We rent out packing-line equipment that we build and repair in our own workshop, and customers now ask for short-term help at the end of the line. We need a collaborative palletizing robot cell that takes closed cartons from a roller conveyor at one short end and stacks them on pallets, beside people and without a fence.

1. Volume: 60 cells a year.
2. The arm is rated for 20 kg, gripper included. Cartons weigh up to 16 kg, measure at least 300 × 250 mm and are 150 to 300 mm high.
3. One pallet of 1200 × 800 × 144 mm stands lengthwise on each side. Cell and pallets together fit a bay 2.6 m wide, and the cell must know whether a pallet is there.
4. Stacks reach 1.8 m, pallet included, with the cartons of a layer in any order.
5. Four cartons a minute, each placed within 10 mm.
6. We move cells by truck. A hand pallet truck (forks 540 mm over all, 160 mm wide, 85 mm high) must lift the cell from a long side. At most 400 kg, and 1.8 m high when parked.
7. Sites are indoors at 10 to 35 °C, on concrete up to 10 mm out of level. A few floor anchors are allowed. There is a 230 V, 16 A socket and air at 6 bar.
8. Safety to ISO 10218 and ISO/TS 15066. No single fault may defeat a stop, and neither a stop nor a power cut may drop the carton.
9. The tool face is ISO 9409-1-80-6-M8, for our other grippers.
10. We repair the joints ourselves, so a complete bought-in robot is no use. Drive electronics must be changed on site with the arm in place, and our technicians must see the equipment inside without opening anything.
11. Cost matters, but downtime costs us more: a middle-priced machine.

The designer's answer:

## What the far corner asks

The stack faces stand 355 mm from the cell's centreline, so two pallets and the cell take 2 × (355 + 800) = 2310 mm.

The farthest carton centre is 562 mm along and 1030 mm across from the arm's axis, 1173 mm in all. After the wrist's sideways offset (201 mm) and its outward link (159 mm), the two main links must span 997 mm horizontally. They are 862 and 729 mm long, 1591 mm together. The cups' lips hang 296 mm below the wrist, so the wrist works between two heights:

- lowest carton: 144 + 150 + 296 = 590 mm
- a 300 mm carton carried over a full layer: 1800 + 300 + 296 = 2396 mm

## Why the shoulder must travel

The shoulder joint's outer end sweeps more than 354 mm from the base axis, as far out as the stack. It must therefore be above the stack that it faces.

| Option | Result |
|---|---|
| Fixed pedestal, shoulder below the stack's top | No clearance when the arm turns |
| Fixed pedestal, shoulder at 1.9 m | Lowest far carton needs √(997² + 1310²) = 1646 mm; the links give 1591 |
| Two-tube lift, 730 mm closed | 450 mm of stroke with 198 mm overlap; the shoulder stops at 1629 mm |
| **Three-tube lift, 730 mm closed** | 900 mm; the shoulder travels from 1179 to 2079 mm |

At the top, the 186 mm shoulder barrel clears the stack by 2079 − 93 − 1800 = 186 mm. The arm works mirror-wise on the two pallets, so that its shoulder end faces the one being filled and not a full neighbour.

## A column with little play

Three square tubes (163, 141 and 119 mm) nest with 5 mm gaps. A 16 × 5 ball screw drives the inner tube out of the middle one. Two 08B-1 chains move the middle tube equally, so the top runs at twice the screw's speed: 600 rpm × 5 mm × 2 = 100 mm/s.

- **Drive:** 5.5 N m × 2π × 0.9 / 5 mm = 6220 N. The need at full stroke and reach is an estimated 5900 N, mostly slider friction. That 5% is too little on an estimate: the friction must be measured.
- **Chains:** the 7300 N peak puts about 3650 N on the pair. One 18 kN chain alone is 4.9 times safe.

Extruded gaps vary by ±0.5 mm. A common slider thin enough for 4.5 mm would have 1 mm of play in 5.5 mm: 1/40 × 1600 = 40 mm at 1.6 m reach. Each of the sixteen acetal sliders is therefore milled to its own gauged gap plus 0.01 mm. Acetal outgrows aluminium by about 0.0004 mm/K over 5 mm, which alone leaves some preload at 10 °C. But a tube's size may change by 0.03 mm along its length, and two opposite sliders take up only 0.02: the play left has to be worked out.

## Six joints in three sizes

Each joint has a hollow strain wave reducer, a frameless motor, a brake and a drive board. Three sizes limit the spares.

| Joint | Motor through reducer, N m | Reducer mean, N m | Peak, N m | Need, N m |
|---|---|---|---|---|
| Base, shoulder | 8.2 × 120 × 0.65 = 640 | 586 | 738 | shoulder: about 650 at full stretch |
| Elbow | 4.3 × 100 × 0.65 = 280 | 281 | 433 | about 296, forearm level |
| Wrists | 1.25 × 100 × 0.65 = 81 | 64 | 107 | 20 × 9.81 × 0.159 = 31 from the load, tool pointing down |

The shoulder and elbow needs are estimates. At the farthest carton the payload asks 20 × 9.81 × 1.156 = 227 N m of the shoulder. With the arm's own 310 N m at most, that makes 537 against 586, unproven until the arm is weighed. The shoulder's brake holds 8 × 120 = 960 N m.

The upper arm is a 130 × 5 mm tube. Its nominal stress at the drilled ends stays below 20 MPa under 738 N m; tripled at the holes' edges it is 60, under the alloy's fatigue strength of about 97, so strength does not set its size.

## Gripping and standing

Eight 63 mm cups hold 8 × 90 = 720 N. Less 157 N of carton, and at a friction of 0.5, 281 N is left sideways. A ramped stop at 4 m/s² asks 64 N, and a stop on the brakes at 13 m/s² asks 208 N. That also tips a 300 mm high carton: 208 × 0.15 / (6 × 0.066) + 157 / 8 = 98 N on each outer cup, which holds 90; a diagonal stop asks 131 N of a corner cup. Stronger cups or a gentler brake stop are needed. The cups span 195 mm square, inside the smallest carton. The suction valve is open without current and a non-return valve backs it, so the carton stays held in a power cut; how long it holds without air is to be tested.

A brake stop at full reach and height tilts the cell with an estimated 1800 N m. To stand by weight alone it would need 1800 / 3530 N = 0.51 m of support on either side, more than fits between the pallets. An outrigger beyond the pallets helps, and anchors pass through the four hollow levelling feet: 2 × 5 kN × 0.48 m = 4800 N m.

## Base and cabinet

The base is a welded steel tray on three shoes. The 273 mm openings between them take the forks, under a skirt 115 mm above the floor. A sensor in one stop on each side looks at the pallet's corner block.

A welded sheet cabinet would hide the equipment. Slotted 45 mm profiles hold 8 mm clear panes without a frame of their own, and bolt together without a welding fixture.

## What each family is made of

At 60 a year, jigs and sand patterns pay; die-casting tools do not.

| Pieces | Material | Process and what it asks |
|---|---|---|
| Base deck, shoes, walls, column seat | Mild steel S235 | Laser, bend, weld, coat; the walls' corners are rounded to clear the bends |
| Cabinet frame, stop rails, column tubes | Aluminium 6063-T6 | Sawn extrusions; screw cores lie in the section |
| Panes; wear plates | Polycarbonate; HDPE | Routed |
| Deck, hood | Aluminium 5052-H32 | Laser, bend |
| Column base plate, rods, chain parts | Steel C45 | Laser, sawing, milling |
| Arm plate, column head, foot, tool flange | Aluminium 6061-T6 | Milled or turned |
| Joint housings, elbow bend, forearm tube | Aluminium A356 | Sand cast on one core; only seats, end faces and holes are machined |
| Rotor shafts, output flanges, half clamps | Aluminium 7075-T6 | Turned, then milled |
| Seal rings; sliders | Acetal | Turned; milled |
| Lids | ASA or PA12 | Printed |

Reducers, motors, bearings, brakes, ball screw, chains, bellows, cups, control box and pendant are bought.

## Leads, stops and access

Power and bus run through the hollow joints. The air conduit hangs outside. Leads for arm and lift rise in an energy chain behind the column.

Each joint board has two channels that can each stop the joint, and two contactors in series cut the lift's supply. A stop ramps the drives down, then drops the brakes.

Assembly runs from base to column, switchgear, frame, bellows, arm, gripper and doors; the anchors follow on site. A joint's board lies under a lid with four screws. The lift's board slides out on a drawer once the bellows is let down.

## Against the brief

| Need | Verdict |
|---|---|
| 1. 60 a year | Not shown: the processes suit it, but the hours per cell have to be worked out |
| 2. 20 kg; cartons | Not shown in motion: the cycle's mean and peak torques have to be worked out. Holding needs one rule in the controller. With a level forearm the elbow needs 296 N m against 280 continuous, and at full stretch, beyond the pallets, the shoulder needs 650 against 586. The arm may pass through such poses; whenever it has to wait in one, the controller sets the brakes, of which the elbow's holds 5 × 100 = 500 N m and the shoulder's 960. Carton size met (195 mm of cups on 250); grip missed in a brake stop |
| 3. Bay; pallet sensing | Met: 2.31 m; one sensor a side |
| 4. 1.8 m stack | Reach met: 1158 mm at the lowest far carton, 1046 at the highest, of 1591. Clearance in every pattern to be tested |
| 5. Rate and placing | To be tested. The lift is slow, so it moves between layers |
| 6. Transport | Met: 340 kg estimated; forks clear by 38 mm at the sides and 30 mm above. Under 1.7 m high with the arm folded and hoses tied down: 1179 + 729 × sin 20° + 125 (gripper) = 1553 mm |
| 7. Site | Levelling met (over 30 mm); (48 × 12 + 24 × 2 + 600) / 230 = 5.3 A plus losses, on a 10 A breaker; air use to be worked out; anchors are essential. Warm running to be tested |
| 8. Safety | Two control channels and held vacuum provided. Missed on two points: a brake stop can tear off a tall carton, and each axis has a single brake, and if that fails the axis can sink once the power is cut. Shoulder, elbow, wrist 1 and lift each need a second brake that holds the load alone, and that closes only after the first has had time to stop the arm: both at once could ask about 2 × 208 = 416 N of a grip that holds 281 N. It adds length and weight, so the joint torques and the lift's closed height must then be worked out again. Contact forces (ISO/TS 15066) have to be worked out, and conformity tested |
| 9. Tool face | Met: six M8 on 80 mm, 50 mm recess, 8 mm dowel |
| 10. Repair and view | Repair met: boards change with the arm in place. View partly missed: a guard hides the switchgear from the front, and it shows only at an angle through the end pane. The guard must be of clear polycarbonate, thick enough to carry the isolator; its foot, and a seat thin enough for the isolator's 8 mm of thread, have to be worked out |
| 11. Cost | Not costed; pieces and hours must be priced |

Still open:

- The sliders must stay greased. Run dry with the loaded arm stretched out, the lift may reach its peak near 830 mm and stop on its brake. It needs a set greasing interval or a stronger drive.
- The doors face one pallet, and a full stack there keeps them from opening. The buyer must say if it can be moved for repairs.
- Hard reversals twist the column elastically; how far, against the 10 mm, must be calculated.
- The inlet box is treated as one bought unit and still needs its wiring designed.

The model that follows doesn't yet have the second brakes asked for under need 8, the clear guard under need 10, or a grip that survives a brake stop. No cell may be released before all three are in.

design.py (build123d, millimetres) builds the pieces and their assembly, and ends with product, the parts list, where each made piece names the folder of its shop programs. Its other words: bodies: what moves as one, the first standing still; joins: how the copies of a body hold; joints: a tree, each at 0 in the pose drawn; stops: copies that meet at the end of a range; couples: gears, screws, belts and cables; cables: drawn only; order: each copy with the way it comes from, and how far; show: about six seconds of the product at work; stands: false if it is held, hung or bolted down; mounted: what a wall, door or bench holds; slings: cloth or cord fast to two bodies; bends: pressed aside as the other moves; yearly: how many are made in a year; spec: the ratings, loads, sizes and flows of such a product; drives: what moves each axis; tools: tool points with their payload; tolerances: datums, sizes and fits that matter, by piece. Part 1 of 7:

FILE: design.py
"""Collaborative palletizing cell: a six-axis 20 kg arm with a suction gripper, on a three-stage lifting column in a glazed cabinet."""

import functools
from math import atan2, cos, degrees, hypot, radians, sin, tan
from types import SimpleNamespace as Sizes

from build123d import *


# ---------------------------------------------------------------- Axes and pose
COLUMN_X = -112  # the column's axis, from the middle of the cabinet
STROKE, LIFT_OUT = 900, 530  # whole stroke, and how far the column stands out
SHOULDER_Z, UPPER_ARM, FOREARM = 236, 862, 729
UPPER_ARM_Y, FOREARM_Y, WRIST_Y = 260, 43, 201  # middle planes, beside the base axis
WRIST_SPAN, TOOL_REACH = 159, 154
BASE_ANGLE, SHOULDER_ANGLE, ELBOW_ANGLE, TOOL_ANGLE = 13, 41, 115, 128

# ---------------------------------------------------------------- Fits
SLIP, BOND, SNUG = 0.05, 0.1, 0.02  # on diameter: pilots, bonded seats, journals
LEAD, REAM_ROOM = 0.5, 0.6  # lead-in chamfer; drilled depth under a reamed hole
DOWEL_SLIP, DOWEL_POSITION = 0.03, 0.02  # a dowel is tight in one piece, and the other is reamed so much over; the holes' position zone
EDGE_BREAK = 0.3  # on cut edges that a hand meets
PITCH = {3: 0.5, 4: 0.7, 5: 0.8, 6: 1, 8: 1.25, 10: 1.5, 12: 1.75, 16: 2}
CLEAR = {3: 3.4, 4: 4.5, 5: 5.5, 6: 6.6, 8: 9, 10: 11}
HEAD = {3: 5.5, 4: 7, 5: 8.5, 6: 10, 8: 13, 10: 16}  # ISO 4762
KEY = {3: 2.5, 4: 3, 5: 4, 6: 5, 8: 6, 10: 8}
SMALL_KEY = {3: 2, 4: 2.5, 5: 3, 6: 4, 8: 5, 10: 6}  # ISO 7380 and ISO 10642
BUTTON = {3: 5.7, 4: 7.6, 5: 9.5, 6: 10.5, 8: 14}  # ISO 7380
SINK = 2.24  # ISO 10642 head, in thread diameters

# ---------------------------------------------------------------- Arm joints
# A joint's own axes: z points out through the output, z = 0 is the seat of the reducer's flange, x points to the side branch.
FLANGE_SCREWS, INPUT_SCREWS, POSTS, POST_ANGLE, LEAD_ANGLE = 12, 6, 3, 90, 120  # the motor's leads pass between two posts
PILOT, PORT_PLAY, CAN_PLAY = 3, 0.1, 0.15  # depth of the centring recesses; play of a spigot and of a motor can in their milled bores
BRAKE_POST, BOARD_T, BOARD_POST, STUD, BRAKE_DISC = 5, 1.6, 6, 5, 3.5  # standoffs and their studs; the brake's disc
BRIDGE_ANGLE, BRIDGE_PAD = 45, (38, 53, 20)  # the power stage, and the patch under it: from, to, half width
SHELF_X, SHELF_Y, SHELF_H, SHELF_STOCK, SHELF_SCREWS = (-4, 30), (63, 76), 13, 2.5, ((4, 69), (22, 69))  # in the large housings, for the heat spreader
SPREADER_T, GAP_PAD_FREE, GAP_PAD_T = 4, 1.5, 1.2
LID_LAND, LID_LAND_T, LID_WALL, LID_FOOT, LID_POCKET_D = 10, 10, 2.5, 3, 6.6
GASKET_FREE, GASKET_T, LID_STOP_D = 1.5, 1, 6  # foam as cut, and under the lid, whose screw bosses stop on the housing
LID_ROWS = ((0, 1), (0.3, 0.965), (0.57, 0.9), (0.79, 0.8), (0.93, 0.67), (1, 0.5))  # shares of the height and of the radius
LID_ANGLES = (60, 120, 240, 300)
CLAMP_GAP, BOARD_NOTCH, SHIM_T = 2, 16, 0.15
SEAL_SPIGOT, SEAL_BARB, SEAL_BARB_L, SEAL_GROOVE = 3, 0.4, 1.2, 1.5
SEAL_PIN, SEAL_PIN_IN = (3, 12), 2.5  # a dowel in the reducer's flange keeps the seal ring from turning: its size, and how far it enters the ring
LIP_W, LIP_H, LIP_PRESS = 4, 3, 0.2  # section of the rotary seal, and how far its lip is drawn into the output flange
CORD, CORD_GROOVE_W, CORD_GROOVE_H = 1.5, 2, 1.15  # O-rings between flat faces
SHAFT_FLAT, RING_T, RING_NOSE, RING_GAP = 0.8, 3.5, 1, 1  # flats for the brake hub; encoder rings, and from their faces to the reader's board


def joint_size(**given):
    """One size of joint, with the stations along its axis (distances behind the seat, except mouth, mate, pin_foot and tube_top)."""
    s = Sizes(**given)
    s.r = s.od / 2
    s.mate = s.out_z + s.rim_t  # where the output flange meets the next link
    s.mouth = s.out_z - 0.5 - s.seal_t
    s.neck_d = s.rim_d - 2 * s.vee
    s.mouth_r = s.flange_d / 2 + 0.5
    s.mouth_cord = s.flange_d + 4
    s.pin_foot = s.mouth - SEAL_SPIGOT + SEAL_PIN_IN - SEAL_PIN[1]
    s.stack_0 = s.depth + s.winding + 2
    s.stack_1 = s.stack_0 + s.stack
    s.bearing_0 = s.stack_1 + s.winding + 2
    s.rear = s.bearing_0 + s.bearing_w + 2
    s.brake_back = s.rear + s.brake_t
    s.reader = s.brake_back + BRAKE_POST
    s.board = s.reader + BOARD_T + BOARD_POST
    s.rings = s.reader - RING_GAP
    s.tail_1 = s.rings - RING_T - RING_NOSE  # the cable tube's bearing
    s.tail_0 = s.tail_1 - s.tail_w
    s.tube_top = s.mate + PILOT + s.nut_h + 1
    return s


LARGE = joint_size(
    name="Large", od=186, wall=6, slant=19, lid_h=22, seal_t=6,
    rim_d=156, rim_t=12, vee=5, land=3, port_d=120, dowel=8, dowel_r=67, clamp_m=6, clamp_l=30, clamp_seat=14, clamp_r=84.5,  # coupling
    flange_d=170, flange_t=14, pcd=158, m=6, screw_l=30, body_d=140, depth=40, bore=46, hollow_d=55,  # reducer, size 40
    out_z=30, out_d=118, out_pcd=88, out_n=12, out_m=6, out_l=16, in_z=48, in_d=64, in_pcd=54, in_m=4,
    stator_d=115, stack=50, winding=6.5, gap_d=87, rotor_d=72, shaft_bore=62, wire=3.3, notch=11,  # motor
    bearing_d=70, bearing_od=90, bearing_w=10, can_t=5, can_d=146, can_rear_d=123, seat_h=22,
    brake_d=118, brake_t=16, brake_l=22, post_r=54, lead_r=53, board_d=116, board_hole=46,
    tube_d=40, tube_wall=5, journal=35, tail=16007, tail_od=62, tail_w=9, nut="KM7", nut_d=52, nut_h=8, nut_pitch=1.5, cord_d=146)
MEDIUM = joint_size(
    name="Medium", od=152, wall=5, slant=28, lid_h=22, seal_t=5,
    rim_d=126, rim_t=10, vee=4, land=2.5, port_d=96, dowel=6, dowel_r=54, clamp_m=5, clamp_l=20, clamp_seat=8, clamp_r=68.5,  # coupling
    flange_d=142, flange_t=11, pcd=132, m=5, screw_l=25, body_d=115, depth=32.5, bore=36, hollow_d=44,  # reducer, size 32
    out_z=25, out_d=97, out_pcd=72, out_n=12, out_m=5, out_l=16, in_z=39.5, in_d=54, in_pcd=45, in_m=4,
    stator_d=115, stack=25, winding=6.5, gap_d=87, rotor_d=72, shaft_bore=53, wire=3.3, notch=11,  # motor
    bearing_d=60, bearing_od=78, bearing_w=10, can_t=4, can_d=121, can_rear_d=120, seat_h=19,
    brake_d=118, brake_t=12, brake_l=18, post_r=54, lead_r=53, board_d=116, board_hole=46,
    tube_d=32, tube_wall=4, journal=30, tail=16006, tail_od=55, tail_w=9, nut="KM6", nut_d=45, nut_h=7, nut_pitch=1.5, cord_d=118)
SMALL = joint_size(
    name="Small", od=100, wall=4, slant=23, lid_h=16, seal_t=4,
    rim_d=78, rim_t=8, vee=3, land=2, port_d=56, dowel=4, dowel_r=32, clamp_m=4, clamp_l=16, clamp_seat=7, clamp_r=43.5,  # coupling
    flange_d=90, flange_t=8, pcd=84, m=3, screw_l=16, body_d=74, depth=25.5, bore=21, hollow_d=26,  # reducer, size 20
    out_z=19, out_d=62, out_pcd=46, out_n=8, out_m=4, out_l=12, in_z=31.5, in_d=34, in_pcd=27.5, in_m=3,
    stator_d=70, stack=18, winding=5, gap_d=51, rotor_d=40, shaft_bore=34, wire=2.2, notch=8,  # motor
    bearing_d=40, bearing_od=52, bearing_w=7, can_t=2.5, can_d=78, can_rear_d=77, seat_h=12,
    brake_d=75, brake_t=10, brake_l=16, post_r=34, lead_r=31, board_d=76, board_hole=20,
    tube_d=18, tube_wall=3.5, journal=15, tail=6202, tail_od=35, tail_w=11, nut="KM2", nut_d=25, nut_h=5, nut_pitch=1, cord_d=71)
# Where the plugs stand on the two drive boards, by the board's diameter, and their mated heights. The tall ones stand under the lid's high side
MINI_FIT_H, MICRO_FIT_H, SIGNAL_PLUG_H = 20, 17.5, 7.5
BOARD_PLUGS = {LARGE.board_d: {"tube": (12, 33, MINI_FIT_H), "branch": (34, 7, MINI_FIT_H), "motor": (21, -21, MINI_FIT_H), "wrists": (31, 33, MICRO_FIT_H),
                               "brake": (-36, -33, SIGNAL_PLUG_H), "encoder": (-12, -47, SIGNAL_PLUG_H), "monitor": (-36, -21, SIGNAL_PLUG_H),
                               "auxiliary": (-29, 0, SIGNAL_PLUG_H)},
               SMALL.board_d: {"tube": (13, 17, MICRO_FIT_H), "branch": (22, 3, MICRO_FIT_H), "motor": (11.5, -11.5, MICRO_FIT_H),
                               "brake": (-24, -20, SIGNAL_PLUG_H), "encoder": (-3, -24, SIGNAL_PLUG_H), "monitor": (-18, -1, SIGNAL_PLUG_H),
                               "auxiliary": (-1, 15, SIGNAL_PLUG_H)}}

# ---------------------------------------------------------------- Arm links
FOOT_D, FOOT_H, FOOT_FLANGE, FOOT_TOP_D, FOOT_ROOM_D = 245, 87, 14, 182, 168
FOOT_PCD, FOOT_BOLTS, FOOT_POCKET_D = 210, 6, 22  # six M10
FOOT_DOWEL_HOLE, FOOT_DOWEL_DEEP, FOOT_SLOT_L = 8 + DOWEL_SLIP, 11, 12  # in the sole: a hole for one dowel, a slot for the other
FOOT_SOCKET_ANGLE, FOOT_SOCKET_Z, FOOT_SOCKET_D, FOOT_SOCKET_R, FOOT_SPOT_D = 180, 46, 20, 96, 36  # the socket seats on a spot face in the cone
FOOT_SOCKET_L, FOOT_SOCKET_COLLAR, FOOT_SOCKET_H, FOOT_SOCKET_CORD, ARM_PLUG_OUT = 16, 28, 9, 22, 28
LIGHT_RING_T, LIGHT_RING_H = 2.5, 22
BASE_PORT, BEND_PORT, WRIST_PORT = 120, 90, 63  # from a housing's axis to the face of its side coupling
UPPER_TUBE_D, UPPER_TUBE_WALL = 130, 5
FOREARM_D0, FOREARM_D1, FOREARM_WALL = 120, 88, 4.5
SOCKET, SPIGOT_CUT = 25, 0.6  # depth of the link tubes' sockets; what is ground off the diameter of the tubes' ends
SOCKET_FIT = 2 * BOND - SPIGOT_CUT
LINK_PINS, UPPER_PIN, FOREARM_PIN = 4, (8, 12), (6, 10)  # flush pins round each bonded socket can hold the tube alone: diameter, length
PIN_PLAY = 0.6  # a pin is tight in the socket only; epoxy beds it in the tube's wider hole, which may lie 0.3 off
BEND_NECK, BEND_NECK_D, BEND_WALL, BEND_FULLNESS = 92, 142, 6, 0.12
TRIM_W, TRIM_T = 6, 4
CORE_FILLET = 3
# back: from the seat to the branch's axis; reach: from the joint's axis to the branch's end; socket_d: None on a clamped branch
BASE_HOUSING = Sizes(s=LARGE, back=SHOULDER_Z - FOOT_H - LARGE.mate, reach=BASE_PORT, socket_d=None)
SHOULDER_HOUSING = Sizes(s=LARGE, back=UPPER_ARM_Y - BASE_PORT - LARGE.mate, reach=160, neck_d=146, socket_d=UPPER_TUBE_D + SOCKET_FIT, pin=UPPER_PIN, blend=16)
ELBOW_HOUSING = Sizes(s=MEDIUM, back=UPPER_ARM_Y - FOREARM_Y - BEND_PORT - MEDIUM.mate, reach=110, neck_d=131, socket_d=FOREARM_D0 + SOCKET_FIT, pin=FOREARM_PIN, blend=12)
FOREARM_HOUSING = Sizes(s=SMALL, back=WRIST_Y - FOREARM_Y - WRIST_PORT - SMALL.mate, reach=95, neck_d=96, socket_d=FOREARM_D1 + SOCKET_FIT, pin=FOREARM_PIN, blend=0)
WRIST_HOUSING = Sizes(s=SMALL, back=WRIST_SPAN - WRIST_PORT - SMALL.mate, reach=WRIST_PORT, socket_d=None)
UPPER_TUBE_0 = SHOULDER_HOUSING.reach - SOCKET
UPPER_TUBE_L = UPPER_ARM - BEND_NECK + SOCKET - UPPER_TUBE_0
FOREARM_0 = ELBOW_HOUSING.reach - SOCKET
FOREARM_L = FOREARM - FOREARM_HOUSING.reach + SOCKET - FOREARM_0
STRAP_W, STRAP_T, STRAP_ANGLE, CONDUIT_D, AIR_TUBE_D = 24, 7, 150, 24, 8
STRAP_RIB_W, STRAP_RIB_H = 7, 2
FOREARM_END = SOCKET + STRAP_W + 3  # the tube is straight at its ends, in the socket and under the strap
TOOL_BODY_D, ADAPTER_H, SENSOR_H, SENSOR_PCD, SENSOR_SCREWS = 92, 18, 24, 38, 6
TOOL_FLANGE_H = TOOL_REACH - WRIST_HOUSING.back - SMALL.mate - ADAPTER_H - SENSOR_H
TOOL_D, TOOL_PCD, TOOL_RECESS, TOOL_RECESS_H, TOOL_BOLTS = 100, 80, 50, 6, 6  # ISO 9409-1-80-6-M8
SENSOR_PILOT_D = 22

# ---------------------------------------------------------------- Gripper (distances below the tool flange)
SPACER_D, SPACER_BORE, SPACER_H, SPACER_FLANGE, SPACER_PCD = 60, 34, 62, 8, 47
SPIGOT_PLAY = 0.1  # on diameter, so that spigot and dowel enter the tool flange together
CARRIER_D, CARRIER_T, CARRIER_FINGER = 100, 6, 30
CUPS, CUP_PITCH, CUP_D, CUP_H, CUP_HEX = 8, 66, 63, 25, 6
CUP_NECK, CUP_POST, CUP_WALL, CUP_THREAD = 7.5, 11, 3.5, 9.5
CUP_FOLD_D, CUP_WAIST_D, CUP_SKIN = 59, 44, 2
STEM_D, STEM_M, STEM_BELOW, STEM_ABOVE, STEM_BORE, STEM_NUT = 17, 14, 43, 35, 5.5, 7
G_QUARTER, G_EIGHTH = (13.16, 1.337), (9.73, 0.907)  # pipe threads: diameter, pitch
G_QUARTER_CORE, G_EIGHTH_CORE = 11.8, 8.8
EJECTOR_X, EJECTOR_L, EJECTOR_W, EJECTOR_H = 65, 30, 56, 45

# ---------------------------------------------------------------- Base
BASE_L, BASE_W, BASE_Z, BASE_T, BASE_BEND = 1290, 610, 165, 8, 12
SKIRT_Z, SHOE_Z = 115, 12  # lower edge of the deck's skirt; underside of the shoes
LONG_SHOE, SHORT_SHOE, WALL_T = 300, 144, 10
SHOE_X = (BASE_L - LONG_SHOE) / 2
WALL_HOLE_Y, WALL_HOLE_Z, WALL_HOLE_D = 245, 60, 30
LEVELLER_X, LEVELLER_Y, PLUG_D = 430, 240, 36
LEVELLER_D, LEVELLER_M, LEVELLER_H, LEVELLER_NUT, SOLE_T = 80, 20, 110, 18, 3
FLOOR_ANCHOR_M, FLOOR_ANCHOR_H, FLOOR_WASHER_T = 10, 125, 2  # the anchors, from the floor up
STOP_H, STOP_T, STOP_Z, STOP_X, WEAR_T, CAP_T = 120, 40, 78, 485, 10, 4
PEG_L, PEG_PRESS, PEG_W, PEG_LAND = 10, 0.04, 4, 1  # the end caps' pegs; a diamond peg's width, and that of its two lands
LONG_STOP, SHORT_STOP, STOP_SCREW_IN, WEAR_SINK, WASHER_T = 280, 144, 25, 6, 1.6
SENSOR_X, SENSOR_Z, SENSOR_L = 90, 17, 65  # the pallet sensor, from the middle of its stop
OUTRIGGER, OUTRIGGER_L, OUTRIGGER_Z, OUTRIGGER_SCREWS = 80, 1112, 52, (-190, -70, 70, 190)
PAD_L, PAD_W, PAD_Y, PAD_T = 70, 60, 520, 6  # a tapped pad under each end of the outrigger takes a levelling foot
PAD_FOOT_D, PAD_FOOT_M, PAD_FOOT_H, PAD_SOLE_T = 50, 10, 45, 2
PAD_Z = OUTRIGGER_Z - OUTRIGGER / 2 - PAD_T
SEAT_L, SEAT_W, SEAT_T = 300, 210, 20

# ---------------------------------------------------------------- Cabinet
CABINET_L, CABINET_W, DECK_Z, PROFILE = 1240, 410, 795, 45
INNER_X, INNER_Y = CABINET_L / 2 - PROFILE, CABINET_W / 2 - PROFILE  # the inside corners of the frame
HALF = PROFILE / 2
SILL_Z, LINTEL_Z = BASE_Z + PROFILE, DECK_Z - PROFILE
MID_Z, OPENING_H = (SILL_Z + LINTEL_Z) / 2, LINTEL_Z - SILL_Z
SLOT, SLOT_LIP, SLOT_W, SLOT_DEEP, CORE_D, SKIN = 8.3, 4.5, 20, 12.2, 6.8, 2.5  # slot 8 profile
KEY_HOLE, SILL_SINK, SILL_SCREWS, END_SILL_SCREWS = 7, 12.5, (-500, -200, 200, 500), (-90, 90)
PANE_T, PANE_IN, TAPE_T = 8, 12.1, 1.4  # a pane and the foam tape round its edge, which takes up its growth with heat
VENT_L, VENT_W, VENT_ROWS, VENT_Z = 160, 8, 4, 200  # slots low and high in the rear panes
DOOR_GAP, HINGE_GAP = 3, 7
DOOR_W, DOOR_H = INNER_X - PROFILE - DOOR_GAP - HINGE_GAP, OPENING_H - 2 * DOOR_GAP
DOOR_X = PROFILE + DOOR_GAP + DOOR_W / 2
HINGE_SPAN, HINGE_H, HINGE_T, HINGE_OUT, HINGE_PIN, HINGE_SCREWS = 300, 60, 3, 7, 6, 36
HANDLE_SPAN, HANDLE_D, HANDLE_OUT, HANDLE_SIDE, HANDLE_FOOT = 200, 30, 55, 32, 26
CATCH_L, CATCH_H, CATCH_T, STRIKE_T, CATCH_X = 62, 40, 14, 1.5, 22
DECK_T, DECK_BEND, DECK_SKIRT, DECK_SCREWS, DECK_END_SCREWS = 3, 3, 36, (-500, -270, 0, 270, 500), (-100, 100)
DECK_HANDLE_X, END_HANDLE_Z = 478, 722
POST_X, POST_H = 545, 190
BACKING_X, BACKING_L, BACKING_W, BACKING_T = 510, 110, 250, 5  # under the deck, for post and handle
STUD_FLANGE, LUG_W, LUG_T, LUG_TUBE, LUG_END = 1, 10, 1.7, 5.5, 18
GROMMET_D, GROMMET_BORE = 20, 15
CLIP_D, CLIP_T, CLIP_SCREW = 20, 2, 17.5
BRACKET_T, BRACKET_W, BRACKET_FLAT, BRACKET_ARM, BRACKET_BEND = 5, 90, 130, 130, 6
PENDANT_W, PENDANT_H, PENDANT_T, PENDANT_TILT, PENDANT_DOWN = 300, 215, 34, 25, 45
PENDANT_BEZEL, PENDANT_SEAM = 12, 1
HAND_STRAP_X, HAND_STRAP_Y, HAND_STRAP_L, HAND_STRAP_W, HAND_STRAP_SAG, HAND_STRAP_T = 35, -90, 110, 36, 40, 3
POLE_D, POLE_H, LAMP_D, LAMP_H, LENS_H, LAMP_CAP = 30, 170, 54, 55, 150, 18
BOX_L, BOX_W, BOX_H, BOX_LEG, BOX_X = 460, 254, 320, 130, 310
BAY_LIGHT_X, BAY_LIGHT_L, BAY_LIGHT_W, BAY_LIGHT_T = 230, 300, 24, 12  # under the deck; it lights the control box
AIR_Y, AIR_Z, INLET_Y, INLET_Z = 25, 555, 45, 300
ENTRY_X, ENTRY_Y, ENTRY_L, ENTRY_W, ENTRY_T, ENTRY_SCREWS, ENTRY_INSERT = 10, 48, 100, 40, 14, 42, 20  # cable entry frame, from the middle of the inlet box
GUARD_X, GUARD_Y, GUARD_L, GUARD_H, PANEL_T, PANEL_FOOT = -310, -128, 520, 530, 2, 28  # as wide as the left door's opening
ISOLATOR_X, GUARD_VENT_X = -255, -325
BRACE_W, BRACE_H, BRACE_T, BRACE_FLANGE, BRACE_NUTS, BRACE_FEET, GUARD_BRACE_X = 90, 320, 3, 30, (60, 290), (30, 75), -350
PLATE_X, PLATE_Y, PLATE_L, PLATE_H, RAIL_Z, SUPPLY_Z = -420, 60, 280, 480, 200, 380
BREAKER_X, RELAY_X, CONTACTOR_XS, TERMINALS_X = -96, -65, (-28, 19), 78  # along the device rail
ZERO_WAYS, PLUS_WAYS = (10, 16), (22, 28)  # bridged pairs of terminals, from the block's middle: the common 0 V, and the column's switched 24 V
CHOPPER_X, CHOPPER_Z, CHOPPER_L, CHOPPER_W, CHOPPER_H, CHOPPER_SCREWS = 90, 285, 80, 40, 35, 32  # on the electrical plate, above the terminals

# ---------------------------------------------------------------- Column (heights above its foot, when closed)
COLUMN_CLOSED, END_T, HEAD_H, FRAME_T, FRAME_EDGE = 730, 10, 42, 8, 0.8
TUBE_WALL = 6
OUTER = Sizes(w=163, corner=5, inner_corner=23, port=70.5, m=10, z0=END_T, z1=668)
MIDDLE = Sizes(w=141, corner=15, inner_corner=20, port=58.7, m=5, z0=2 * END_T, z1=677)
INNER = Sizes(w=119, corner=12, inner_corner=17, port=45.2, m=10, z0=3 * END_T, z1=COLUMN_CLOSED - HEAD_H)
FRAME_PORT, FRAME_COUNTERBORE = (75.5, 60), (9.6, 5)
SLIDER_W, SLIDER_H, SLIDER_WEB, SLIDER_LIP, SLIDER_LIP_T = 80, 40, 4, 4, 3
SLIDER_LAND, SLIDER_RAMP = 20, 30  # width of the running land along each edge; angle of the lead-in at its ends
SLIDER_GAP, GAP_SCATTER = (OUTER.w - MIDDLE.w) / 2 - TUBE_WALL, 0.5  # between two tubes, and how far the extrusions may take it either way
SLIDER_PRELOAD = 0.01  # each land is matched to the gap gauged at its own place, and is so much thicker; the tubes' walls are the spring
BASE_PLATE_L, BASE_PLATE_W, BASE_PLATE_T, BASE_PLATE_BOLTS = 230, 170, 10, (100, 70)
BASE_PLATE_SPARES = ((100, 55), (100, 27))  # holes for other pedestals
ARM_PLATE_D, ARM_PLATE_T = 245, 15
ARM_SEAT_D, ARM_SEAT_Z = 230, 18  # a faced boss that rises through the hood, so that the arm's foot stands on metal
HEAD_FLOOR, HEAD_BACK, WINDOW_W = 2, 51, 72
HEAD_PILOT_D, HEAD_PILOT, BAY_X, BAY_L = 106, 6, 55, 72  # the head's floor lies in the tube; a bay for the leads' loop
DRAWER_T, DRAWER_FRONT, DRAWER_SCREWS = 2.5, 92, 41.5
SOCKET_PITCH, SOCKET_W, SOCKET_Z, SOCKET_DEEP, PLUG_OUT, LOCK_T = 23, 16, 23, 4, 11, 3
SPINDLE_Y, SPINDLE_D, SPINDLE_LEAD = -2, 16, 5  # ball screw
MOTOR_D, MOTOR_H, MOTOR_SCREWS, HUB_H, HUB_D, HUB_IN, JOURNAL_D = 96, 54, 26, 17, 24, 14, 12
MAST, MAST_WALL, MAST_END_H, MAST_PLUG, MAST_SCREWS, MAST_GAP = 40, 3, 50, 20, 14, 1.5  # the chain carrier, and the room round it
NUT_D, NUT_H, NUT_FLANGE, SAFETY_NUT_H = 28, 36, 6, 12
CHAIN_PITCH, CHAIN_W, CHAIN_INSIDE, CHAIN_H, ROLLER_D = 12.7, 17, 7.75, 11.8, 8.51  # ISO 606 08B-1
TEETH, TOOTH_W, TOOTH_TIP, TOOTH_FLANK, ROLLER_SEAT = 12, 7.2, 3, 15, 4.3  # tip above the pitch line, lean of a flank, radius of a gap's floor
CHAIN_X, CHAIN_LINKS, SPROCKET_IN, SPROCKET_HUB, SPROCKET_W = 37, 96, 25, 34, 18  # one chain on each side of the carrier
SPROCKET_R, SPROCKET_SPAN = CHAIN_PITCH / 2 / sin(radians(180 / TEETH)), (CHAIN_LINKS - TEETH) / 2 * CHAIN_PITCH
MAST_H = SPROCKET_SPAN + 2 * SPROCKET_IN
AXLE_D, AXLE_L, AXLE_PLAY, AXLE_FILLET, END_PLAY = 20, 21.2, 0.05, 1, 0.1
CIRCLIP_T, CIRCLIP_OD, CIRCLIP_GROOVE_D, CIRCLIP_GROOVE_W = 1.2, 24.2, 19, 1.3  # DIN 471, 20
AXLE_ROOT, CIRCLIP_X = CHAIN_X - SPROCKET_W / 2 - END_PLAY, CHAIN_X + SPROCKET_W / 2 + END_PLAY
ROD_W, ROD_T = 25, 15
ROD_Y = MAST / 2 + MAST_GAP + ROD_T / 2
ANCHOR_H, ANCHOR_W, ANCHOR_WALL, ANCHOR_SCREWS, CHAIN_PLAY = 25, 30, 3, (6.5, 28), 0.3
COMB_T, COMB_L, COMB_BACK, COMB_TAIL, COMB_REACH, COMB_SCREW, COMB_TEETH = 6, 32, 11, 14, 20, 12, 3
ANCHOR_BACK, ANCHOR_IN = SPROCKET_R + CHAIN_H / 2 + CHAIN_PLAY + ANCHOR_WALL, (SPROCKET_SPAN - STROKE / 2) / 2
SHORT_ROD = MIDDLE.z0 + SPROCKET_IN + ANCHOR_IN - ANCHOR_H / 2 - INNER.z0
LONG_ROD = MIDDLE.z0 + SPROCKET_IN + SPROCKET_SPAN - ANCHOR_IN - ANCHOR_H / 2 - OUTER.z0
STRIP_X, STRIP_Y, STRIP_W, STRIP_BUMP, STRIP_TOE, STRIP_SCREWS, GUIDE_T = -21, 45, 12, 4, 26, (12.5, 21), 3
SWITCH_Z, LEVER_Z, BUMP_Z = 30, 7, 9  # the switches' middle above the floor plate; from there to each lever, and to its bump at the stop
LEVER_L = 16
SWITCH_TOP = SWITCH_Z + LEVER_Z + LEVER_L + 3
LIFT_BOARD, LIFT_BOARD_HOLES = (96, 66), (43, 28)
LIFT_PLUGS = {"supply": (-20, -23, MINI_FIT_H), "limits": (-3, 26, SIGNAL_PLUG_H), "motor": (16, 23, MINI_FIT_H), "halls": (-16, 26, SIGNAL_PLUG_H),
              "brake": (-27, 26, SIGNAL_PLUG_H)}
LIFT_WIRE = 2.8  # single cores of 2.5 mm2
BELLOWS_L, BELLOWS_W, PLEATS, PLEAT_DEEP, BELLOWS_FRAME = 244, 274, 32, 14, 6
BELLOWS_SCREWS = (114, 129)
HOOD_L, HOOD_W, HOOD_H, HOOD_T = 256, 286, 40, 2
HOOD_WAYS, GLAND_M = ((-101, 92), (-76, 117)), 16  # arm cable and air hose
DRAG_W, DRAG_BORE, DRAG_R, DRAG_X, DRAG_Z = 26, 20, 48, -71, 542  # energy chain: section, bend radius, its moving leg, and height of its fixed end
DRAG_END_W, DRAG_END_H, DRAG_EAR, DRAG_SCREWS, DRAG_SPACER = 46, 24, 4, 18, 6
HANGER_H, HANGER_T, HANGER_FOOT, HANGER_SCREWS = 115, 3, 27, (11, 18)
COLUMN_Z = BASE_Z + SEAT_T + BASE_PLATE_T
COLUMN_TOP = COLUMN_Z + COLUMN_CLOSED + LIFT_OUT
ARM_Z, HOOD_Z = COLUMN_TOP + ARM_SEAT_Z, COLUMN_TOP + ARM_PLATE_T + HOOD_T
BELLOWS_H = COLUMN_TOP - DECK_Z


# ================================================================ Features that many pieces share
UP = (Align.CENTER, Align.CENTER, Align.MIN)
CUT = Mode.SUBTRACT


def circle_points(r, count, start=0):
    return [(r * cos(radians(start + 360 * k / count)), r * sin(radians(start + 360 * k / count))) for k in range(count)]


def corners(x, y):
    return [(x, y), (-x, y), (-x, -y), (x, -y)]


def chamfered(points):
    """An outline in which each corner (a, b, chamfer) is replaced by the two ends of its chamfer."""
    out = []
    for k, p in enumerate(points):
        for q in (points[k - 1], points[(k + 1) % len(points)]) if len(p) == 3 else ():
            f = p[2] / hypot(q[0] - p[0], q[1] - p[1])
            out.append((p[0] + (q[0] - p[0]) * f, p[1] + (q[1] - p[1]) * f))
        if len(p) == 2:
            out.append(p)
    return out


def revolved(profile):
    """A profile of (radius, z) or (radius, z, chamfer), revolved about z."""
    with BuildPart() as body:
        with BuildSketch(Plane.XZ):
            Polygon(*chamfered(profile), align=None)
        revolve(axis=Axis.Z)
    return body.part


def ring(od, bore, z0, z1):
    return revolved([(bore / 2, z0), (od / 2, z0), (od / 2, z1), (bore / 2, z1)])


def block(x0, x1, y0, y1, z0, z1, r=0):
    """A box between those planes, its upright edges rounded by r."""
    with BuildPart() as body:
        with BuildSketch(Plane.XY.offset(z0)):
            with Locations(((x0 + x1) / 2, (y0 + y1) / 2)):
                RectangleRounded(x1 - x0, y1 - y0, r) if r else Rectangle(x1 - x0, y1 - y0)
        extrude(amount=z1 - z0)
    return body.part


def facing(origin, z, x=None):
    """A place whose z points that way."""
    return Plane(origin, x_dir=x or ((0, 1, 0) if abs(z[0]) > 0.9 else (1, 0, 0)), z_dir=z).location


def on_top(points, z):
    return [Pos(x, y, z) for x, y in points]


def underneath(points, z):
    return [facing((x, y, z), (0, 0, -1)) for x, y in points]


def drilled(places, d, depth, counterbore=None, countersink=0, ream=False, through=True):
    """A group of holes; each place's z points out of its hole. counterbore: (diameter, depth)."""
    return Sizes(places=places, d=d, depth=depth, counterbore=counterbore, countersink=countersink, ream=ream, through=through, pitch=0)


def tapped(places, m, depth, through=False, pitch=None, countersink=0):
    """A group of threads. A blind one is drilled two pitches deeper."""
    return Sizes(places=places, d=m, depth=depth, counterbore=None, countersink=countersink, ream=False, through=through, pitch=pitch or PITCH[m])


def hole_cutters(groups):
    """The solids that groups of holes take away."""
    cutters = []
    for g in groups:
        r = g.d / 2
        mouth = [(r, 0)]
        if g.counterbore:
            mouth = [(g.counterbore[0] / 2, 0), (g.counterbore[0] / 2, -g.counterbore[1]), (r, -g.counterbore[1])]
        if g.countersink:
            wide, sunk = g.counterbore or (0, 0)  # a sunken countersink lies in the cone that the wider drill leaves
            mouth = [(wide / 2, 0), (wide / 2, 0.3 * (wide - g.countersink) - sunk)] * bool(wide) + [(g.countersink / 2, -sunk), (r, r - g.countersink / 2 - sunk)]
        floor = [(0, -g.depth)]
        if not g.through:
            core, deep = (r - g.pitch / 2, g.depth + 2 * g.pitch) if g.pitch else (r - 0.04, g.depth + REAM_ROOM)
            floor = [(core, -g.depth), (core, -deep), (0, -deep - 0.6 * core)]
        cutter = revolved([(0, 0), *mouth, (r, -g.depth), *floor])
        cutters += [place * cutter for place in g.places]
    return cutters


def turned(profile, holes=()):
    """A turned piece with its holes."""
    with BuildPart() as piece:
        add(revolved(profile))
        if holes:
            add(hole_cutters(holes), mode=CUT)
    return piece.part


def pierced(body, holes):
    with BuildPart() as piece:
        add(body)
        add(hole_cutters(holes), mode=CUT)
    return piece.part


def prism(section, length, holes=()):
    """A plate or a length of profile, from z = 0 up, with its holes."""
    with BuildPart() as piece:
        extrude(section, amount=length, dir=(0, 0, 1))
        if holes:
            add(hole_cutters(holes), mode=CUT)
    return piece.part


def fused(*bodies):
    with BuildPart() as piece:
        for body in bodies:
            add(body)
    return piece.part


def sheet(length, width, t, r, flanges):
    """A flat of that size on z = 0, and its flanges, which fold up: (way it faces, straight length, angle)."""
    return Sizes(length=length, width=width, t=t, r=r, flanges=flanges)


def folded(f, holes=()):
    with BuildPart() as piece:
        Box(f.length, f.width, f.t, align=UP)
        for way, straight, angle in f.flanges:
            edge, across = (f.width / 2, f.length) if way % 180 else (f.length / 2, f.width)
            out = Vector(cos(radians(way)), sin(radians(way)), 0)
            with BuildSketch(Plane(out * edge, x_dir=out, z_dir=out.cross(Vector(0, 0, 1)))):
                with BuildLine():
                    inside, outside = CenterArc((0, f.t + f.r), f.r, -90, angle), CenterArc((0, f.t + f.r), f.r + f.t, -90, angle)
                    leg = (outside % 1) * straight
                    Polyline(outside @ 1, outside @ 1 + leg, inside @ 1 + leg, inside @ 1)
                    Line(inside @ 0, outside @ 0)
                make_face()
            extrude(amount=across / 2, both=True)
        if holes:
            add(hole_cutters(holes), mode=CUT)
    return piece.part


def deburred(body, t):
    """Breaks the cut edges of a plate that is too large to tumble. No machine does it: they are ground by hand, when the welds are dressed."""
    with BuildPart() as piece:
        add(body)
        cut = [face for face in piece.faces() if 2 * face.area / face.outer_wire().length < t]
        edges = [edge for face in cut for edge in face.edges()]
        chamfer([edge for edge in edges if edges.count(edge) == 1 and edge.length > t + EDGE_BREAK], EDGE_BREAK)
    return piece.part


# ================================================================ Standard parts
def socket_screw(profile, top, key, depth):
    with BuildPart() as screw:
        add(revolved(profile))
        with BuildSketch(Plane.XY.offset(top)):
            RegularPolygon(key / 2, 6, major_radius=False)
        extrude(amount=-depth, mode=CUT)
    return screw.part


@functools.cache
def make_cap_screw(m, length):
    """ISO 4762."""
    return socket_screw([(0, -length), (m / 2, -length, m / 10), (m / 2, 0), (HEAD[m] / 2, 0), (HEAD[m] / 2, m, m / 12), (0, m)], m, KEY[m], 0.55 * m)


@functools.cache
def make_button_screw(m, length):
    """ISO 7380."""
    r, h = BUTTON[m] / 2, 0.55 * m
    return socket_screw([(0, -length), (m / 2, -length, m / 10), (m / 2, 0), (r, 0), (r, 0.2 * h), (0.8 * r, 0.6 * h), (0.45 * r, h), (0, h)], h, SMALL_KEY[m], 0.6 * h)


@functools.cache
def make_sunk_screw(m, length):
    """ISO 10642."""
    r = SINK * m / 2
    return socket_screw([(0, -length), (m / 2, -length, m / 10), (m / 2, m / 2 - r), (r, 0), (0, 0)], 0, SMALL_KEY[m], 0.44 * m)


@functools.cache
def make_dowel(d, length):
    """ISO 2338."""
    return revolved([(0, 0), (d / 2, 0, d / 10), (d / 2, length, d / 10), (0, length)])


@functools.cache
def make_nut(d, flats, height):
    with BuildPart() as nut:
        with BuildSketch():
            RegularPolygon(flats / 2, 6, major_radius=False)
            Circle(d / 2, mode=CUT)
        extrude(amount=height)
    return nut.part


def make_lock_nut():
    """ISO 7040 M6."""
    return fused(make_nut(6, 10, 5.2), revolved([(3, 5.2), (4.7, 5.2), (4, 7), (3, 7)]))


def make_o_ring(bore):
    with BuildPart() as seal:
        Torus((bore + CORD) / 2, CORD / 2)
    return seal.part


def cord_groove(bore, z):
    """The groove for an O-ring of that bore, from z up."""
    return ring(bore + CORD + CORD_GROOVE_W, bore + CORD - CORD_GROOVE_W, z, z + CORD_GROOVE_H)


@functools.cache
def make_standoff(length, stud):
    """M3, male below and female above."""
    with BuildPart() as post:
        with BuildSketch():
            RegularPolygon(5.5 / 2, 6, major_radius=False)
        extrude(amount=length)
        add(ring(3, 0, -stud, 0))
        add(ring(3, 0, 1, length), mode=CUT)
    return post.part


# ================================================================ Arm: housings, lids and links
def lid_plane(s, back):
    """The slanted back of a housing, with z out of it: low opposite the branch, and level with the branch's top above it."""
    a = radians(s.slant)
    return Plane((0, 0, -(back + s.r + 1 - s.r * tan(a))), x_dir=(cos(a), 0, -sin(a)), z_dir=(-sin(a), 0, -cos(a)))


def lid_points(s):
    r = s.r - LID_LAND / 2 - 0.5
    return [(r * cos(radians(a)) / cos(radians(s.slant)), r * sin(radians(a))) for a in LID_ANGLES]


def port_place(h):
    """The end face of a housing's branch, with z into the housing."""
    return facing((h.reach, 0, -h.back), (-1, 0, 0))


def rim_profile(s):
    """The vee rim that the half clamps grip, from the mating face at z = 0 to the link's body."""
    return [(s.rim_d / 2, 0), (s.rim_d / 2, s.land), (s.neck_d / 2, s.land + s.vee), (s.neck_d / 2, s.rim_t + 0.5)]


def dowel_points(s):
    return circle_points(s.dowel_r, 2)


def port_holes(s, place=Location()):
    return drilled([place * p for p in underneath(dowel_points(s), 0)], s.dowel + DOWEL_SLIP, s.dowel + 1, ream=True, through=False)


def pin_places(d, z=SOCKET / 2):
    """Round a socket or a tube's end of that diameter, with z outward."""
    return [facing((x, y, z), (x, y, 0), (0, 0, 1)) for x, y in circle_points(d / 2, LINK_PINS, 45)]


def socket_pin_holes(place, neck_d, socket_d, pin):
    return drilled([place * p for p in pin_places(neck_d + 4)], pin[0], (neck_d - socket_d) / 2 + 3)


def branch_profile(h, inset=0):
    """A tube branch flares from its neck to the barrel: (radius, distance from its end)."""
    flare = h.s.r - 1.5 - h.neck_d / 2
    return [(h.neck_d / 2 - inset + flare * f, h.reach * t) for t, f in ((0, 0), (0.25, 0.17), (0.5, 0.52), (0.75, 0.86), (1, 1))]


def branch_body(h, inset=0):
    with BuildPart() as body:
        with BuildSketch(Plane.XZ):
            with BuildLine():
                flank = Spline(*branch_profile(h, inset))
                Polyline(flank @ 1, (0, h.reach), (0, 0), flank @ 0)
            make_face()
        revolve(axis=Axis.Z)
    return body.part


def housing_body(h, stock=0):
    """Barrel and side branch as one solid."""
    s = h.s
    with BuildPart() as skin:
        add(Rot(0, 0, 180) * ring(s.od, 0, -h.back - s.od, s.mouth + stock))
        if h.socket_d:
            add(port_place(h) * Rot(0, 0, 90) * branch_body(h))
            if h.blend:
                fillet([e for e in skin.edges().filter_by(GeomType.BSPLINE) if e.bounding_box().size.Y > 1], h.blend)
        else:
            add(port_place(h) * Rot(0, 0, 90) * revolved([(0, 0), *rim_profile(s), (s.r - 1, s.rim_t + 0.5), (s.r - 1, h.reach), (0, h.reach)]))
    return skin.part


SHELF_Z = SPREADER_T + GAP_PAD_T - LARGE.board


def shelf():
    return block(*SHELF_X, SHELF_Y[0], LARGE.r, SHELF_Z - SHELF_STOCK, SHELF_Z + SHELF_H, CORE_FILLET)


def housing_room(h):
    """The cored room, between the reducer's seat and the land under the lid"""
    s = h.s
    with BuildPart() as room:
        add(Rot(0, 0, 180) * ring(s.od - 2 * s.wall, 0, -h.back - s.od, -s.can_t - s.seat_h))
        split(bisect_by=lid_plane(s, h.back).offset(-LID_LAND_T), keep=Keep.BOTTOM)
        fillet(room.edges().filter_by(GeomType.LINE, reverse=True), CORE_FILLET)
        if h.socket_d:
            throat = h.socket_d / 2 - 3
            inside = [(0, 0), (throat, 0), (throat, SOCKET + 3), *branch_profile(h, s.wall)[2:], (0, h.reach)]
        else:
            inside = [(0, 0), (s.port_d / 2 - 2, 0), (s.port_d / 2 - 2, s.rim_t + s.wall + 1), (s.r - 1 - s.wall, s.rim_t + s.wall + 3, 3), (s.r - 1 - s.wall, h.reach), (0, h.reach)]
        add(port_place(h) * Rot(0, 0, 90) * revolved(inside))
        split(bisect_by=lid_plane(s, h.back).offset(-LID_LAND_T), keep=Keep.BOTTOM)
        add(Rot(0, 0, 180) * ring(s.od - 2 * LID_LAND, 0, -h.back - s.r - 1, 2 * LID_LAND_T - h.back))
        split(bisect_by=Plane.XY.offset(-s.can_t - s.seat_h), keep=Keep.BOTTOM)
        if s is LARGE:
            add(shelf(), mode=CUT)
    return room.part


def shelf_seat():
    """What is faced of the shelf."""
    with BuildSketch() as seat:
        with Locations((sum(SHELF_X) / 2, SHELF_Y[1])):
            RectangleRounded(SHELF_X[1] - SHELF_X[0] + 16, 20, 8.5, align=(Align.CENTER, Align.MAX))
    return seat.sketch


def shelf_holes():
    return [tapped(underneath(SHELF_SCREWS, SHELF_Z), 4, SHELF_H, through=True)]


def housing_holes(h):
    s = h.s
    holes = [tapped(on_top(circle_points(s.pcd / 2, FLANGE_SCREWS, 15), -s.can_t), s.m, 2 * s.m + 1.5),
             tapped([lid_plane(s, h.back).location * p for p in on_top(lid_points(s), 0)], 3, 7)]
    return holes + [socket_pin_holes(port_place(h), h.neck_d, h.socket_d, h.pin) if h.socket_d else port_holes(s, port_place(h))]


GROOVE_FLOOR, GROOVE_DEEP = SEAL_SPIGOT + 0.2, SEAL_BARB + 0.1  # the groove for the seal ring's barb, below the mouth


def housing(h):
    s = h.s
    mouth_r, seat_r = s.mouth_r, s.can_d / 2
    with BuildPart() as case:
        add(housing_body(h))
        split(bisect_by=lid_plane(s, h.back), keep=Keep.BOTTOM)
        add(housing_room(h), mode=CUT)
        add(revolved([(0, s.mouth), (mouth_r + LEAD, s.mouth), (mouth_r, s.mouth - LEAD), (mouth_r, -s.can_t), (seat_r, -s.can_t, LEAD),
                      (seat_r, -s.can_t - s.seat_h - 1), (0, -s.can_t - s.seat_h - 1)]), mode=CUT)
        add(ring(2 * (mouth_r + GROOVE_DEEP), 0, s.mouth - GROOVE_FLOOR, s.mouth - GROOVE_FLOOR + SEAL_GROOVE), mode=CUT)
        r, deep = (h.socket_d / 2, SOCKET) if h.socket_d else (s.port_d / 2, s.rim_t + s.wall + 3)
        add(port_place(h) * revolved([(0, 0), (r + LEAD, 0), (r, LEAD), (r, deep), (0, deep)]), mode=CUT)
        add(hole_cutters(housing_holes(h)), mode=CUT)
        if s is LARGE:
            extrude(Pos(0, 0, SHELF_Z) * shelf_seat(), amount=-SHELF_STOCK - 1, mode=CUT)
            add(hole_cutters(shelf_holes()), mode=CUT)
    return case.part

def make_base_housing():
    return housing(BASE_HOUSING)


def make_shoulder_housing():
    return housing(SHOULDER_HOUSING)


def make_elbow_housing():
    return housing(ELBOW_HOUSING)


def make_forearm_housing():
    return housing(FOREARM_HOUSING)


def make_wrist_housing():
    return housing(WRIST_HOUSING)


def lid_dome(s, inset=0):
    """A low crown on the housing's elliptic rim, centred on the joint's axis."""
    r, h = s.r - 0.5 - inset, s.lid_h - inset
    with BuildPart() as dome:
        for z, f in LID_ROWS:
            with BuildSketch(Plane((z * h * tan(radians(s.slant)), 0, z * h))):
                Ellipse(f * r / cos(radians(s.slant)), f * r)
        loft()
    return dome.part


def lid(s):
    with BuildPart() as room:
        add(lid_dome(s, LID_WALL))
        with Locations(*lid_points(s)):
            Cylinder(5.5, s.lid_h, align=UP, mode=CUT)  # screw bosses
    with BuildPart() as cap:
        add(lid_dome(s))
        add(room.part, mode=CUT)
        with Locations(*on_top(lid_points(s), -GASKET_T)):
            Cylinder(LID_STOP_D / 2, GASKET_T, align=UP)
        with Locations(*on_top(lid_points(s), s.lid_h)):
            CounterBoreHole(CLEAR[3] / 2, LID_POCKET_D / 2, s.lid_h - LID_FOOT)
        if s is MEDIUM:  # its flank is so steep that the screw pockets run out through it, and leave no skin
            with BuildSketch(Plane.XY.offset(LID_FOOT)):
                for x, y in lid_points(s):
                    outward = degrees(atan2(y, x * cos(radians(s.slant)) ** 2))
                    with Locations(Pos(x, y) * Rot(0, 0, outward)):
                        Rectangle(LID_LAND, LID_POCKET_D, align=(Align.MIN, Align.CENTER))
            extrude(amount=s.lid_h, mode=CUT)
    return cap.part


def make_large_lid():
    return lid(LARGE)


def make_medium_lid():
    return lid(MEDIUM)


def make_small_lid():
    return lid(SMALL)


def gasket(s):
    stretch = 1 / cos(radians(s.slant))
    with BuildPart() as seal:
        with BuildSketch():
            Ellipse((s.r - 0.5) * stretch, s.r - 0.5)
            Ellipse((s.r - LID_LAND) * stretch, s.r - LID_LAND, mode=CUT)
            with Locations(*lid_points(s)):
                Circle(LID_STOP_D / 2, mode=CUT)
        extrude(amount=GASKET_FREE)
    return seal.part


def make_large_gasket():
    return gasket(LARGE)


def make_medium_gasket():
    return gasket(MEDIUM)


def make_small_gasket():
    return gasket(SMALL)


BEND_PORT_PLACE = facing((BEND_PORT, 0, 0), (-1, 0, 0))
BEND_R = BEND_PORT - MEDIUM.rim_t - 0.5


def bend_body(inset=0):
    """The quarter turn from the upper arm's tube (below) to the elbow (toward x), fuller on its outside."""
    with BuildPart() as body:
        for k in range(9):
            t = radians(90 * k / 8)
            r = BEND_NECK_D / 2 + (MEDIUM.r - 1 - BEND_NECK_D / 2) * sin(t) ** 2 - inset
            swell = BEND_FULLNESS * BEND_R * sin(2 * t) ** 2
            out = Vector(-cos(t), 0, sin(t))
            with BuildSketch(Plane(Vector(BEND_R, 0, -BEND_R) + out * (BEND_R + swell), x_dir=-out, z_dir=(sin(t), 0, cos(t)))):
                Ellipse(r + swell, r) if 0 < k < 8 else Circle(r)
        loft()
    return body.part


def bend_skin():
    with BuildPart() as skin:
        add(bend_body())
        add(ring(BEND_NECK_D - 0.6, 0, -BEND_NECK, -BEND_R))
        add(BEND_PORT_PLACE * revolved([(0, 0), *rim_profile(MEDIUM), (0, MEDIUM.rim_t + 0.5)]))
    return skin.part


def bend_room():
    with BuildPart() as room:
        add(bend_body(BEND_WALL))
        split(bisect_by=Plane.YZ.offset(BEND_R - BEND_WALL - 1), keep=Keep.BOTTOM)
        split(bisect_by=Plane.XY.offset(SOCKET + 4 - BEND_NECK), keep=Keep.TOP)
        add(ring(UPPER_TUBE_D - 8, 0, -BEND_NECK, SOCKET + 5 - BEND_NECK))
        add(BEND_PORT_PLACE * ring(MEDIUM.port_d - 4, 0, 0, 25))
    return room.part


def bend_holes():
    return [port_holes(MEDIUM, BEND_PORT_PLACE), socket_pin_holes(Pos(0, 0, -BEND_NECK), BEND_NECK_D, SHOULDER_HOUSING.socket_d, UPPER_PIN)]


def make_elbow_bend():
    with BuildPart() as bend:
        add(bend_skin())
        add(bend_room(), mode=CUT)
        for place, r, deep in ((Pos(0, 0, -BEND_NECK), SHOULDER_HOUSING.socket_d / 2, SOCKET), (BEND_PORT_PLACE, MEDIUM.port_d / 2, 22)):
            add(place * revolved([(0, 0), (r + LEAD, 0), (r, LEAD), (r, deep), (0, deep)]), mode=CUT)
        add(hole_cutters(bend_holes()), mode=CUT)
    return bend.part


UPPER_SPIGOTS = ((UPPER_TUBE_D, 0), (UPPER_TUBE_D, UPPER_TUBE_L - SOCKET))  # the tube's diameter at each end, and where the spigot begins
FOREARM_SPIGOTS = ((FOREARM_D0, 0), (FOREARM_D1, FOREARM_L - SOCKET))


def spigot_holes(spigots, wall, pin):
    return [drilled([p for d, z in spigots for p in pin_places(d, z + SOCKET / 2)], pin[0] + PIN_PLAY, wall + 1)]


def link_tube(body, spigots, wall, pin):
    with BuildPart() as tube:
        add(body)
        add([ring(d + 2, d - SPIGOT_CUT, z, z + SOCKET) for d, z in spigots], mode=CUT)
        add(hole_cutters(spigot_holes(spigots, wall, pin)), mode=CUT)
    return tube.part


def make_upper_arm_tube():
    return link_tube(ring(UPPER_TUBE_D, UPPER_TUBE_D - 2 * UPPER_TUBE_WALL, 0, UPPER_TUBE_L), UPPER_SPIGOTS, UPPER_TUBE_WALL, UPPER_PIN)


def forearm_flank(inset=0):
    r0, r1 = FOREARM_D0 / 2 - inset, FOREARM_D1 / 2 - inset
    return [(r0, 0), (r0, FOREARM_END), (r1, FOREARM_L - FOREARM_END), (r1, FOREARM_L)]


def make_forearm_tube():
    """Cast, since it is too long for the lathe and the shop can't swage a taper"""
    return link_tube(revolved(forearm_flank() + forearm_flank(FOREARM_WALL)[::-1]), FOREARM_SPIGOTS, FOREARM_WALL, FOREARM_PIN)


def make_trim_ring():
    """Stretched over the tube."""
    r, bore = UPPER_TUBE_D / 2 + TRIM_T, UPPER_TUBE_D / 2 - 1.3
    return revolved([(bore, 0), (r, 0), (r, TRIM_W, 2), (bore, TRIM_W)])


FOOT_PORT = facing((0, 0, FOOT_H), (0, 0, -1))
FOOT_SOCKET = Rot(0, 0, FOOT_SOCKET_ANGLE) * facing((FOOT_SOCKET_R, 0, FOOT_SOCKET_Z), (1, 0, 0))
FOOT_BOLT_POINTS = circle_points(FOOT_PCD / 2, FOOT_BOLTS, 30)
FOOT_DOWEL_POINTS = circle_points(FOOT_PCD / 2, 2)


def foot_profile():
    rim = [(r, FOOT_H - z) for r, z in rim_profile(LARGE)][::-1]
    return [(FOOT_ROOM_D / 2, 0, 1), (FOOT_D / 2, 0, 1), (FOOT_D / 2, FOOT_FLANGE - 2), (FOOT_TOP_D / 2, rim[0][1]), *rim,
            (LARGE.port_d / 2, FOOT_H, LEAD), (LARGE.port_d / 2, FOOT_H - 20), (FOOT_ROOM_D / 2, FOOT_H - 32)]


def foot_dowel_holes():
    return [port_holes(LARGE, FOOT_PORT), drilled(underneath(FOOT_DOWEL_POINTS[:1], 0), FOOT_DOWEL_HOLE, FOOT_DOWEL_DEEP, ream=True, through=False)]


def foot_dowel_slot():
    with BuildSketch() as slot:
        with Locations(FOOT_DOWEL_POINTS[1]):
            SlotOverall(FOOT_SLOT_L, FOOT_DOWEL_HOLE)
    return slot.sketch


def foot_holes():
    return [drilled(on_top(FOOT_BOLT_POINTS, FOOT_FLANGE), CLEAR[10], FOOT_FLANGE),
            tapped([FOOT_SOCKET], FOOT_SOCKET_D, FOOT_SOCKET_R - FOOT_ROOM_D / 2 + 2, through=True, pitch=1.5)]


def foot_pockets():
    with BuildSketch() as pockets:
        with PolarLocations(FOOT_PCD / 2 + FOOT_POCKET_D / 2, FOOT_BOLTS, 30):
            SlotCenterToCenter(FOOT_POCKET_D, FOOT_POCKET_D)
    return pockets.sketch


def make_foot():
    with BuildPart() as foot:
        add(turned(foot_profile(), foot_holes() + foot_dowel_holes()))
        extrude(foot_dowel_slot(), amount=FOOT_DOWEL_DEEP, mode=CUT)
        extrude(Pos(0, 0, FOOT_FLANGE) * foot_pockets(), amount=FOOT_H, mode=CUT)
        add(FOOT_SOCKET * ring(FOOT_SPOT_D, 0, 0, FOOT_D / 2 - FOOT_SOCKET_R), mode=CUT)
    return foot.part


def make_foot_socket():
    """Drawn tight by its hexagon, with an O-ring under its collar"""
    r, collar = FOOT_SOCKET_D / 2, FOOT_SOCKET_COLLAR / 2
    with BuildPart() as socket:
        add(revolved([(0, -FOOT_SOCKET_L), (r, -FOOT_SOCKET_L, 1), (r, 0), (collar, 0), (collar, 3), (0, 3)]))
        with BuildSketch():
            RegularPolygon(12, 6, major_radius=False)
        extrude(amount=FOOT_SOCKET_H)
        add(cord_groove(FOOT_SOCKET_CORD, 0), mode=CUT)
    return socket.part


def make_arm_cable_plug():
    """Keyed in its socket; the angled shell is locked with the cable toward -x."""
    body = revolved([(0, FOOT_SOCKET_H), (10, FOOT_SOCKET_H), (10, ARM_PLUG_OUT + 8, 2), (0, ARM_PLUG_OUT + 8)])
    return fused(body, facing((0, 0, ARM_PLUG_OUT), (-1, 0, 0)) * ring(12, 0, 0, 22))
